**Kick-off: poseable robot figure**

Our customers are collectors and older children who like to fiddle with something at a desk. They want a small articulated robot figure that holds any pose, comes apart by hand and goes together again as another creature. We expect to sell 25 figures a year. It is a low-priced product, so simple making counts for more than fine finish.

**What it must do**
- Have a torso, two arms, two legs with flat-soled feet, hands and a head.
- Bend at shoulders, elbows, hips and knees by at least 80° each way from straight.
- Nod the head through at least 50°, and turn it.
- Hold its pose: with the torso held, any limb stretched out level stays put, with three times the holding torque it needs.
- Go together and come apart without tools. No connection needs more than 20 N to push in or pull off, and none lets go below 5 N of straight pull.
- Survive 200 such cycles at each connection.
- Come off undamaged if a limb is forced too far.

**Limits**
- Span across the outstretched hands: 130 mm at most.
- Mass: 30 g at most.
- Every piece at least 18 mm long, so that fingers can grip it.
- Indoor use, 0 to 40 °C, including months in one pose.
- Black and white, with eyes that stand out from the head. No paint, which would wear off.
- Toy safety to EN 71-1 for ages six and up. A small-parts warning is acceptable.

It mates with nothing outside its own set.

**Who makes it**

We are a small model-making workshop with resin and filament printers, a laser cutter, a bench mill and lathe, and silicone moulding and casting. Outside suppliers can provide injection moulding, sheet metal, springs, magnets, cord and fasteners.

**Design reasoning**

**What the joints have to carry**

1. **The hip sets the holding torque.** A leg of about 4.5 g, with its centre of mass 32 mm from the hip, asks for 0.0045 × 9.81 × 32 = 1.4 N mm. Three times that is 4.2 N mm. The arms and the head ask for less.

2. **Clipping sets the strain.** Holding a pose bends the joint a little. Pushing it together bends it much more, 200 times over.

**One joint for the whole set**

3. **Every joint is an 8 mm ball in a two-pronged fork.** Rebuilding as another creature means that any ball should fit any fork, so there is one interface.
   - Screwed pivots hold well, but 19 joints would need 19 screws and a tool.
   - A closed cup needs nothing extra, but it must stretch as a hoop. At 2% strain an 8 mm cup opens by 0.16 mm, less than the 0.2 mm that printing errors on ball and cup can add up to.
   - Prongs bend instead of stretching, so they can have a deep catch.

4. **The prongs are springs.** The gap is 6.6 mm, so each prong moves 0.7 mm as the ball passes. The floor lies 6 mm behind the seat in a limb piece and 6.3 mm in the torso and head, whose solid blocks make stiffer roots. Each prong tapers from 1.8 mm at the root to 1.45 mm at the waist, which spreads the bending.
   - On a rigid root, lifting the seat's front lip by 0.7 mm would strain a torso prong by 1.5 × 1.8 × 0.7 / 8.2² = 2.8%, and a limb prong by 3.0%. The root gives and the taper helps, so I estimate about 2%, to be tested.
   - A floor at 4.5 mm would still clear the ball, but the same formula gives 4.6%.

5. **The seats keep the prongs bent.** Each hollow seat has a radius of 3.82 mm against the ball's 4 mm, which leaves each prong bent by 0.2 mm.
   - With E = 1.6 GPa and a mean thickness of 1.6 mm, a torso prong presses with 3 × 1600 × 2.59 × 0.2 / 6.3³ = 10 N.
   - At friction 0.25 and a 1.7 mm pad radius, the joint slips at 2 × 10 × 0.25 × 1.7 = 8.5 N mm, six times what the leg asks.
   - The fork is spread by 0.4 mm in all. Errors of 0.1 mm on both ball and gap can halve the grip, which still leaves about three times in a new joint, but nothing to spare for relaxation. A lighter bend would be lost in that scatter.

6. **An overforced limb comes off by the side.** A shallow channel crosses each jaw. A ball levered out through it lifts each prong by about 0.4 mm instead of 0.7 mm.

**How large the figure is**

7. **The mass limit sets the size.** The shoulder seats lie 12.5 × sin 72° = 11.9 mm to each side of the torso's centre, so a level arm reaches 11.9 + 14.2 + 14.2 + 17.2 = 57.5 mm. The span is 115 mm, or about 116 mm with the fists tilted a little. Scaled up to the full 130 mm, 24 g becomes 24 × (130/116)³ = 34 g, which is too heavy.

**Nineteen pieces from few shapes**

8. **One link makes all the limbs.** It has a ball, a 4.2 mm stem, a 3 mm base and a fork, with 14.2 mm from ball to seat. Separate thighs, shins and arms would look more lifelike but multiply the shapes. Ten links do it, and two more carry the head: six black and six white in all. The base starts 5.2 mm from the ball's centre and the prong edges lie at most 4 mm from the swing axis, so the joint is still 1.2 mm clear at 90°.

9. **The torso is a pentagon with five forks at 72°.** Neck and limbs get equal room, and any of them fits anywhere.

10. **The eyes are joints.** A head on a single ball would be simpler, but white eyes would then need paint or extra pieces. Instead, two white links stand on a three-ball neck, and their balls show as eyes in the black head's end forks. Neck, links and head form a ring that nods through about 66°. The price is that the ring limits how far the head sways. The neck turns in the torso. The head's middle fork is the snout and stays free for rebuilding.

11. **The feet are hinges.** A foot on a stem could roll over sideways. A 5.8 mm plate in the 6.6 mm gap, with a dome on each side, turns fore and aft and rocks only about 5°.

**Printing with the grain**

12. **Everything is PETG filament print.** At 25 figures a year, injection moulds for six shapes, one of them also mirrored, would not pay. PETG takes repeated bending better than PLA and softens at a higher temperature.

13. **Each piece lies so that its springs and stems bend along the layers.** Except for the feet, all pieces have one flat side, 3.6 mm below the centres of balls and seats. The seat holes are then horizontal, but at 3 to 3.8 mm they need no support. The channels also keep the ball off the holes' sagging roofs.

**Making list**

| Piece | Per figure | Colour | On the bed |
|---|---|---|---|
| Hub (torso) | 1 | white | flat side |
| Neck | 1 | black | flat side, brim under the balls |
| Head | 1 | black | flat side |
| Link | 6 + 6 | black, white | flat side, brim under the ball |
| Hand | 1 left, 1 right | black | back of the hand, brim under the ball |
| Foot | 2 | white | sole |

- Bought: PETG filament in two colours. There are no fasteners.
- Print a trial link from each new spool, and trim the contour offset until two links pull apart at 9 to 15 N.
- Keep seats and balls free of support.

**Assembly list**

1. Remove brims and strings, and reject cracked prongs.
2. Clip the neck into the hub.
3. Clip four black links into the other forks, then a white link into each.
4. Clip the hands into the forearms.
5. Clip black links into the shins, and the feet into these.
6. Clip two white links onto the neck's free balls.
7. Press the head down over both eye balls, which enter by the open sides of its end forks. These forks face opposite ways, so the balls cannot both enter by the tips.
8. Move every joint and feel that it holds.

**Check against the brief**

| Target | Verdict |
|---|---|
| Torso, limbs, hands, head, flat-soled feet | Met |
| Swing at least 80° each way | Met: over 90° |
| Nod at least 50°, and turn | Met: about 66°; the neck turns freely |
| Three times the holding torque | To be tested; estimate six times at the hip, three with the worst printing errors and less as the prongs relax, so ball and gap must be held closer than 0.1 mm |
| No tools | Met |
| 5 to 20 N per connection | To be tested; estimate per ball 7 to 9 N to push in, 12 to 14 N to pull off. Pulled straight off both eyes at once, the head would take about 26 N, over the limit, so the 0.35 mm lips of its end forks must be lowered, unless the buyer, still to be asked, lets it be rocked off one eye at a time. The force to press it on through both channels has yet to be worked out; if it is over 20 N, these lips must be lowered for that too |
| 200 cycles | To be tested |
| Forced limb comes off undamaged | To be tested |
| Span up to 130 mm | Met: about 116 mm |
| Mass up to 30 g | Met: 24 g |
| Pieces at least 18 mm long | Met: the shortest, the hand, is 21 mm |
| 0 to 40 °C, months in one pose | To be tested |
| Colours, eyes, no paint | Met |
| EN 71-1 | To be tested; needs the small-parts warning |
| Low price | Not costed; printing hours and filament have to be priced before release |

**Trade-offs and open points**
- Clipping strain is near what printed PETG bears repeatedly, and the notches between the hub's prongs are squeezed slightly harder. A fork that is clipped very often may take a set. If 200 cycles are enough for that, the floors must lie deeper than 6 and 6.3 mm.
- Bent prongs relax over months, and faster when warm. The figure should stay below 50 °C. The grip left after months at 40 °C is still open; if it is under 4.2 N mm, the seats must be smaller than 3.82 mm.
- A link leans only about 17° sideways. The owner twists it first to choose its swing plane.
- Where a ball's printed flat faces a prong, the catch is shallower: 0.3 mm instead of 0.7 mm. The pull and grip that remain have to be worked out; if they fall short, the flat must lie further out than 3.6 mm.

design.py (build123d, millimetres) builds the pieces and their assembly, and ends with product, the parts list, where each made piece names the folder of its shop programs. Its other words: bodies: what moves as one, the first standing still; joins: how the copies of a body hold; joints: a tree, each at 0 in the pose drawn; loops: pins that close a linkage; order: each copy with the way it comes from, and how far; show: about six seconds of the product at work; yearly: how many are made in a year; spec: the ratings, loads, sizes and flows of such a product; turn: leaves its place by turning.

FILE: design.py
from math import asin, cos, degrees, radians, sin

from build123d import *


# The set's one standard face: a ball, and the fork that grips it
BALL_D = 8
BALL_R = BALL_D / 2
BED = 3.6  # all pieces but the feet have a flat side, this far from the centres of their balls and seats
STEM_D, STEM_BLEND = 4.2, 1
GAP = 6.6  # with no ball in it
PRONG_T = 1.8
FORK_W = GAP + 2 * PRONG_T
TIP_R = 0.7
JAW_BACK = 2.1  # the jaw ends this far behind the seat
# From its root to its jaw a prong is a tapered leaf spring, which spreads the strain over its length
WAIST_T, WAIST_BACK, WAIST_R, ROOT_R = 1.45, 2.7, 1, 1.2
SEAT_HOLE_D = 3.8
THROAT_D = 3  # the hole narrows inward and leaves a seat as wide as a bead
PRELOAD = 0.18  # the seats are this much smaller in radius than a ball: each prong stays bent by 0.2, and friction holds the pose

# Link
PITCH = 14.2  # ball to seat
LINK_DEPTH = 6  # floor to seat: long enough to spring back
LINK_LIP = 0.4  # a prong bends by about this as a ball, levered past its stop, leaves by the open side
BASE_T, BASE_CHAMFER = 3, 1.5

# Hub, neck and head
CENTRE_HOLE_D = 3.6
BLOCK_DEPTH = 6.3  # prongs on a solid block are stiffer than a link's, so they are longer
BLOCK_LIP = 0.35  # and let go sooner
HUB_FORKS, HUB_REACH, NOTCH_R = 5, 12.5, 0.5  # reach: centre to seat
NECK_BALLS, NECK_REACH = 3, 10.4
NECK_D, NECK_RIM_R = 10, 0.5
HEAD_REACH = 11  # to the seats of the two end forks

# Hand
WRIST = 4.8  # ball to palm
HAND_L, HAND_W, HAND_EDGE = 12.4, 13, 0.6
PALM_T, PALM_R = 5.5, 2.5
FINGER_T, FINGER_H, FINGER_R, KNUCKLE = 5.4, 8.5, 2.5, 1.5
THUMB_X, THUMB_L, THUMB_W, THUMB_T, THUMB_R = 7.8, 10.2, 5.2, 4.4, 1.4
THUMB_OUT, THUMB_FORWARD = 15, 16
MOUND_X, MOUND_R = 9.6, 3.5  # the cushion of the palm

# Foot
FOOT_PLAY = 0.4  # to each prong
FOOT_T, SOLE_EDGE = GAP - 2 * FOOT_PLAY, 0.4
SOLE = 8.5  # from the pivot
HEEL = 4.5  # behind the pivot
INSTEP_R, INSTEP_AT = 16, (12, 4.5)
INSTEP_EDGE = 1.2  # rounded, so that a foot that is rocked sideways slips out of its fork and doesn't jam in it

ON_BED = Plane.XY.offset(-BED)


def fork(depth, lip):
    """Two springy prongs along +x, with the seat at the origin and the floor at -depth."""
    with BuildSketch() as mouth:
        side = [(-depth, GAP / 2), (-WAIST_BACK, FORK_W / 2 - WAIST_T), (-JAW_BACK, GAP / 2), (BALL_D, GAP / 2)]
        Polygon(*[(x, -y) for x, y in side], *side[::-1], align=None)
        root, waist, *_ = mouth.vertices().group_by(Axis.X)
        fillet(root, ROOT_R)
        fillet(waist, WAIST_R)
    with BuildPart() as p:
        with BuildSketch() as plan:
            with Locations((BALL_R, 0)):
                Rectangle(BALL_R + depth + ROOT_R, FORK_W, align=(Align.MAX, Align.CENTER))
            add(mouth.sketch, mode=Mode.SUBTRACT)
            fillet(plan.vertices().group_by(Axis.X)[-1], TIP_R)
        extrude(amount=BALL_R, both=True)
        with BuildSketch(Plane.XZ):
            Circle(BALL_R)
            Rectangle(2 * depth, BALL_D, align=(Align.MAX, Align.CENTER))
        extrude(amount=FORK_W, both=True, mode=Mode.INTERSECT)
        with Locations(Plane.XZ, -Plane.XZ), Locations((0, 0, GAP / 2)):
            Cone(THROAT_D / 2, SEAT_HOLE_D / 2, PRONG_T, align=(Align.CENTER, Align.CENTER, Align.MIN), mode=Mode.SUBTRACT)
        Sphere(BALL_R - PRELOAD, mode=Mode.SUBTRACT)  # hollow seats
        Cylinder(BALL_R - lip, 2 * BALL_D, mode=Mode.SUBTRACT)  # release channels, which also keep the ball off the holes' sagging roofs
        split(bisect_by=ON_BED)
    return p.part


def ball(length):
    """A ball at the origin, with its stem along +x."""
    with BuildPart() as p:
        Sphere(BALL_R)
        with BuildSketch(Plane.YZ):
            Circle(STEM_D / 2)
        extrude(amount=length)
        fillet(p.edges().filter_by(GeomType.CIRCLE).filter_by_position(Axis.X, BALL_R / 2, BALL_R), STEM_BLEND)
    return p.part


def make_link():
    base_x = PITCH - LINK_DEPTH - BASE_T / 2
    with BuildPart() as p:
        with Locations((base_x, 0)):
            Box(BASE_T, FORK_W, BALL_D)
        chamfer(p.faces().sort_by(Axis.X)[0].edges(), BASE_CHAMFER)
        add(ball(base_x))
        with Locations((PITCH, 0)):
            add(fork(LINK_DEPTH, LINK_LIP))
        split(bisect_by=ON_BED)
    return p.part


def make_hub():
    notch = FORK_W / 2 / sin(radians(180 / HUB_FORKS))  # where neighbouring prongs meet
    with BuildPart() as p:
        with BuildSketch(ON_BED):
            RegularPolygon(HUB_REACH - BLOCK_DEPTH, HUB_FORKS, major_radius=False, rotation=180)
        extrude(amount=BED + BALL_R)
        Hole(CENTRE_HOLE_D / 2)
        with PolarLocations(HUB_REACH, HUB_FORKS):
            add(fork(BLOCK_DEPTH, BLOCK_LIP))
        fillet([p.edges().sort_by_distance(at.position)[0] for at in PolarLocations(-notch, HUB_FORKS)], NOTCH_R)
    return p.part


def make_neck():
    with BuildPart() as p:
        Sphere(NECK_D / 2)
        with PolarLocations(-NECK_REACH, NECK_BALLS):
            add(ball(NECK_REACH - CENTRE_HOLE_D))
        Hole(CENTRE_HOLE_D / 2)
        fillet(p.edges().filter_by(GeomType.CIRCLE).sort_by(Axis.Z)[-1], NECK_RIM_R)
        split(bisect_by=ON_BED)
    return p.part


def make_head():
    prongs = fork(BLOCK_DEPTH, BLOCK_LIP)
    with BuildPart() as p:
        Box(FORK_W, 2 * (HEAD_REACH - BLOCK_DEPTH), BALL_D)
        Hole(CENTRE_HOLE_D / 2)
        with PolarLocations(HEAD_REACH, 2, start_angle=90):
            add(prongs)
        with Locations((FORK_W / 2 + BLOCK_DEPTH, 0)):  # the snout
            add(prongs)
        split(bisect_by=ON_BED)
    return p.part


def make_left_hand():
    """A mitten fist, palm up, with the thumb toward +y."""
    with BuildPart() as thumb:
        Box(THUMB_W, THUMB_T, 2 * THUMB_L)
        fillet(thumb.edges(), THUMB_R)
    with BuildPart() as p:
        with BuildSketch(Plane.XZ) as side:
            with Locations((WRIST + HAND_L, -BED)):
                Rectangle(HAND_L, PALM_T, align=(Align.MAX, Align.MIN))
                Rectangle(FINGER_T, FINGER_H, align=(Align.MAX, Align.MIN))
            fillet(side.vertices().group_by(Axis.X)[0].sort_by(Axis.Y)[-1], PALM_R)
            fillet(side.vertices().group_by(Axis.Y)[-1], FINGER_R)
            chamfer(side.vertices().group_by(Axis.Y)[0].sort_by(Axis.X)[-1], KNUCKLE)
        extrude(amount=HAND_W / 2, both=True)
        chamfer(p.faces().filter_by(Axis.Y).edges(), HAND_EDGE)
        with Locations(Pos(THUMB_X, HAND_W / 2 - THUMB_R, -BED) * Rot(-THUMB_OUT, THUMB_FORWARD, 0)):
            add(thumb.part)
        with BuildSketch(Plane.YZ.offset(MOUND_X)):
            Ellipse(HAND_W / 2 - HAND_EDGE, MOUND_R)
            split(bisect_by=Plane.XZ)
        revolve(axis=Axis((MOUND_X, 0, 0), (0, 1, 0)))
        add(ball(WRIST + PALM_R))
        split(bisect_by=ON_BED)
    return p.part


def make_right_hand():
    return mirror(make_left_hand(), Plane.XZ)


def make_foot():
    """The sole faces +x and the toe points to +z."""
    with BuildPart() as p:
        with BuildSketch(Plane.XZ) as side:
            with Locations(INSTEP_AT):
                Circle(INSTEP_R)
            with Locations((SOLE, -HEEL)):
                Rectangle(2 * INSTEP_R, 2 * INSTEP_R, align=(Align.MAX, Align.MIN), mode=Mode.INTERSECT)
        extrude(amount=FOOT_T / 2, both=True)
        fillet(p.edges().filter_by(GeomType.CIRCLE), INSTEP_EDGE)
        chamfer(p.faces().sort_by(Axis.X)[-1].edges(), SOLE_EDGE)
        add(Sphere(BALL_R, mode=Mode.PRIVATE) & extrude(side.sketch, BALL_D, both=True, mode=Mode.PRIVATE))  # a dome stands out of each side
    return p.part


HUB_HEIGHT = 5.2
HUB_AT = Pos(0, 0, HUB_HEIGHT) * Rot(Z=90)
RIGHT_ARM = [(-2, 5, 12), (0, 10, -21), (3, -3, 21)]
RIGHT_LEG = [(9, -6, 166), (18, -11, -179), (26, 4, 181), (6, 0, 180)]
LEFT_LEG = [(9, -7, 10), (-25, 8, -13), (39, -11, -16), (-29, 0, 0)]
LEFT_ARM = [(7, -12, -101), (9, 2, 2), (5, -1, 72)]
NECK, NOD, BROW = (53, 1, 10), 11, -5


def turned(swing, lean=0, twist=0):
    return Rot(Y=-swing) * Rot(Z=lean) * Rot(X=twist)


def limb(seat, pose):
    """The places of the pieces that hang from a seat, one in the other."""
    places = []
    for angles in pose:
        places.append(seat * turned(*angles))
        seat = places[-1] * Pos(PITCH, 0)
    return places


hub_seats = [HUB_AT * at for at in PolarLocations(HUB_REACH, HUB_FORKS)]
right_arm, right_leg, left_leg, left_arm = map(limb, hub_seats[1:], (RIGHT_ARM, RIGHT_LEG, LEFT_LEG, LEFT_ARM))

# Two links stand on the neck's upper balls and splay out to the head's end forks
NECK_HALF = NECK_REACH * sin(radians(180 / NECK_BALLS))
NECK_RISE = NECK_REACH * cos(radians(180 / NECK_BALLS))
SPLAY = degrees(asin((HEAD_REACH - NECK_HALF) / PITCH))
neck_ball = hub_seats[0] * turned(*NECK)
neck_at = neck_ball * Pos(NECK_REACH, 0)
nod_at = neck_at * Pos(NECK_RISE, 0) * turned(NOD)
eyes = [nod_at * Pos(0, side * NECK_HALF) * turned(0, side * SPLAY) * Pos(PITCH, 0) * turned(0, 180, 90) for side in (1, -1)]
head_at = nod_at * Pos(PITCH * cos(radians(SPLAY)), 0) * turned(90 + BROW, 0, 180)

if __name__ == "__main__":
    link, foot = make_link(), make_foot()
    assembly = Compound(children=[
        HUB_AT * make_hub(),  # Hub-1
        neck_at * make_neck(),  # Neck-1
        head_at * make_head(),  # Head-1
        *[at * link for at in (right_arm[0], left_arm[0], right_leg[0], left_leg[0], right_leg[2], left_leg[2])],  # Black link
        *[at * link for at in (right_arm[1], left_arm[1], right_leg[1], left_leg[1], *eyes)],  # White link
        right_arm[2] * make_right_hand(),  # Right hand-1
        left_arm[2] * make_left_hand(),  # Left hand-1
        *[leg[3] * foot for leg in (right_leg, left_leg)],  # Foot
    ])

# Joint, the copy with the fork, the copy with the ball, the places of both, and the tilt and lean from the pose until the pieces meet
BALLS = [
    ("neck", "Hub-1", "Neck-1", hub_seats[0], neck_ball, [-15, 17], [-68, 177]),
    ("right shoulder", "Hub-1", "Black link-1", hub_seats[1], right_arm[0], [-111, 113], [-12, 22]),
    ("right elbow", "Black link-1", "White link-1", *right_arm[0:2], [-106, 97], [-8, 28]),
    ("right wrist", "White link-1", "Right hand-1", *right_arm[1:3], [-102, 114], [-14, 12]),
    ("left shoulder", "Hub-1", "Black link-2", hub_seats[4], left_arm[0], [-5, 29], [-118, 86]),
    ("left elbow", "Black link-2", "White link-2", *left_arm[0:2], [-15, 20], [-91, 97]),
    ("left wrist", "White link-2", "Left hand-1", *left_arm[1:3], [-12, 17], [-97, 103]),
    ("right hip", "Hub-1", "Black link-3", hub_seats[2], right_leg[0], [-121, 102], [-23, 11]),
    ("right knee", "Black link-3", "White link-3", *right_leg[0:2], [-77, 120], [-5, 27]),
    ("right ankle", "White link-3", "Black link-5", *right_leg[1:3], [-135, 75], [-12, 20]),
    ("left hip", "Hub-1", "Black link-4", hub_seats[3], left_leg[0], [-124, 99], [-24, 10]),
    ("left knee", "Black link-4", "White link-4", *left_leg[0:2], [-83, 129], [-8, 24]),
    ("left ankle", "White link-4", "Black link-6", *left_leg[1:3], [-149, 71], [-26, 4]),
]
# A foot turns about its two domes, and rocks only until its plate meets a prong
FOOT_ROCK = [-5, 5]
FEET = [
    ("right foot", "Black link-5", "Foot-1", *right_leg[2:4], [-30, 100]),
    ("left foot", "Black link-6", "Foot-2", *left_leg[2:4], [-52, 78]),
]
# Neck, two links and head are a ring of four ball joints, which the left temple closes. The head nods by turning about the line
# through both temples, and tips about that through both eyes; tilt and lean sway and skew it. Each range ends where two pieces meet
temples = [eye * Pos(PITCH, 0) for eye in eyes]
RING = [
    ("right temple", "Neck-1", "White link-5", temples[0], {"tilt": [-26, 18], "lean": [-12, 12], "turn": [-22, 44]}),
    ("right eye", "White link-5", "Head-1", eyes[0], {"tilt": [-14, 14], "lean": [-28, 11], "turn": [-21, 11]}),
    ("left eye", "Head-1", "White link-6", eyes[1], {"tilt": [-12, 22], "lean": [-25, 10], "turn": [-11, 21]}),
]
LEFT_TEMPLE = ["White link-6", "Neck-1"]


def ball_joint(name, on, moves, at, axis, travel, lifted=True):
    """The sprung fork holds the setting."""
    return {"name": name, "type": "ball", "on": on, "moves": moves, "at": at.position, "axis": axis.direction, "range": travel, "holds_by": [on, moves], "lifted": lifted}


def clip_in(copy, way):
    return {"put": [copy], "from": way, "travel": 2 * BALL_D}


product = {
    "name": "Poseable robot figure",
    "yearly": 25,
    "pieces": {name: {"folder": folder, "material": "PETG", "finish": colour + " plastic"} for name, folder, colour in [
        ("Hub", "hub", "white"), ("Neck", "neck", "black"), ("Head", "head", "black"), ("Foot", "foot", "white"),
        ("Black link", "link", "black"), ("White link", "link", "white"),
        ("Right hand", "right_hand", "black"), ("Left hand", "left_hand", "black")]},
    "bodies": {"Hub-1": ["Hub-1"], **{copy: [copy] for _, _, copy, *_ in BALLS + FEET + RING}},
    # Each snap is a sprung ball joint that goes on moving
    "joins": [[a, b, "snap"] for _, a, b, *_ in BALLS + FEET + RING] + [[*LEFT_TEMPLE, "snap"]],
    "joints": [
        *[ball_joint(name, a, b, at, at.x_axis, {"tilt": tilt, "lean": lean, "turn": [-180, 180]}) for name, a, b, _, at, tilt, lean in BALLS],
        *[ball_joint(name, a, b, at, at.y_axis, {"tilt": FOOT_ROCK, "lean": FOOT_ROCK, "turn": turn}) for name, a, b, _, at, turn in FEET],
        *[ball_joint(name, a, b, at, nod_at.y_axis, travel, lifted=False) for name, a, b, at, travel in RING],
    ],
    "loops": [{"type": "ball", "between": LEFT_TEMPLE, "at": temples[1].position, "axis": nod_at.y_axis.direction}],
    "order": [
        {"put": ["Hub-1"]},
        *[clip_in(copy, seat.x_axis.direction) for _, _, copy, seat, *_ in BALLS + FEET],
        *[clip_in(copy, -at.x_axis.direction) for copy, at in zip(("White link-5", "White link-6"), temples)],
        clip_in("Head-1", head_at.z_axis.direction),  # down onto both eyes, through its release channels
    ],
    "show": [
        {"move": {"right shoulder.tilt": 40, "right elbow.tilt": 45, "left shoulder.turn": 100, "left elbow.lean": -45, "right temple.turn": -15}, "seconds": 1.5},
        {"move": {"right hip.tilt": 60, "right knee.tilt": -45, "right foot.turn": 45, "right wrist.turn": 90, "left wrist.turn": -90, "neck.turn": -35,
                  "right temple.turn": 0, "right temple.tilt": 10}, "seconds": 1.5},
        {"move": {"right hip.tilt": 0, "right knee.tilt": 0, "right foot.turn": 0, "left hip.tilt": 60, "left knee.tilt": -45, "neck.turn": 20,
                  "right temple.turn": 35, "right temple.tilt": 0}, "seconds": 1.5},
        {"move": dict.fromkeys(["right shoulder.tilt", "right elbow.tilt", "right wrist.turn", "left shoulder.turn", "left elbow.lean", "left wrist.turn",
                                "left hip.tilt", "left knee.tilt", "neck.turn", "right temple.turn", "right temple.lean"], 0), "seconds": 1.5},
    ],
    "spec": {"size": [116, None, None], "grams": 24},  # the filament of all 19 prints, which are nearly solid
}
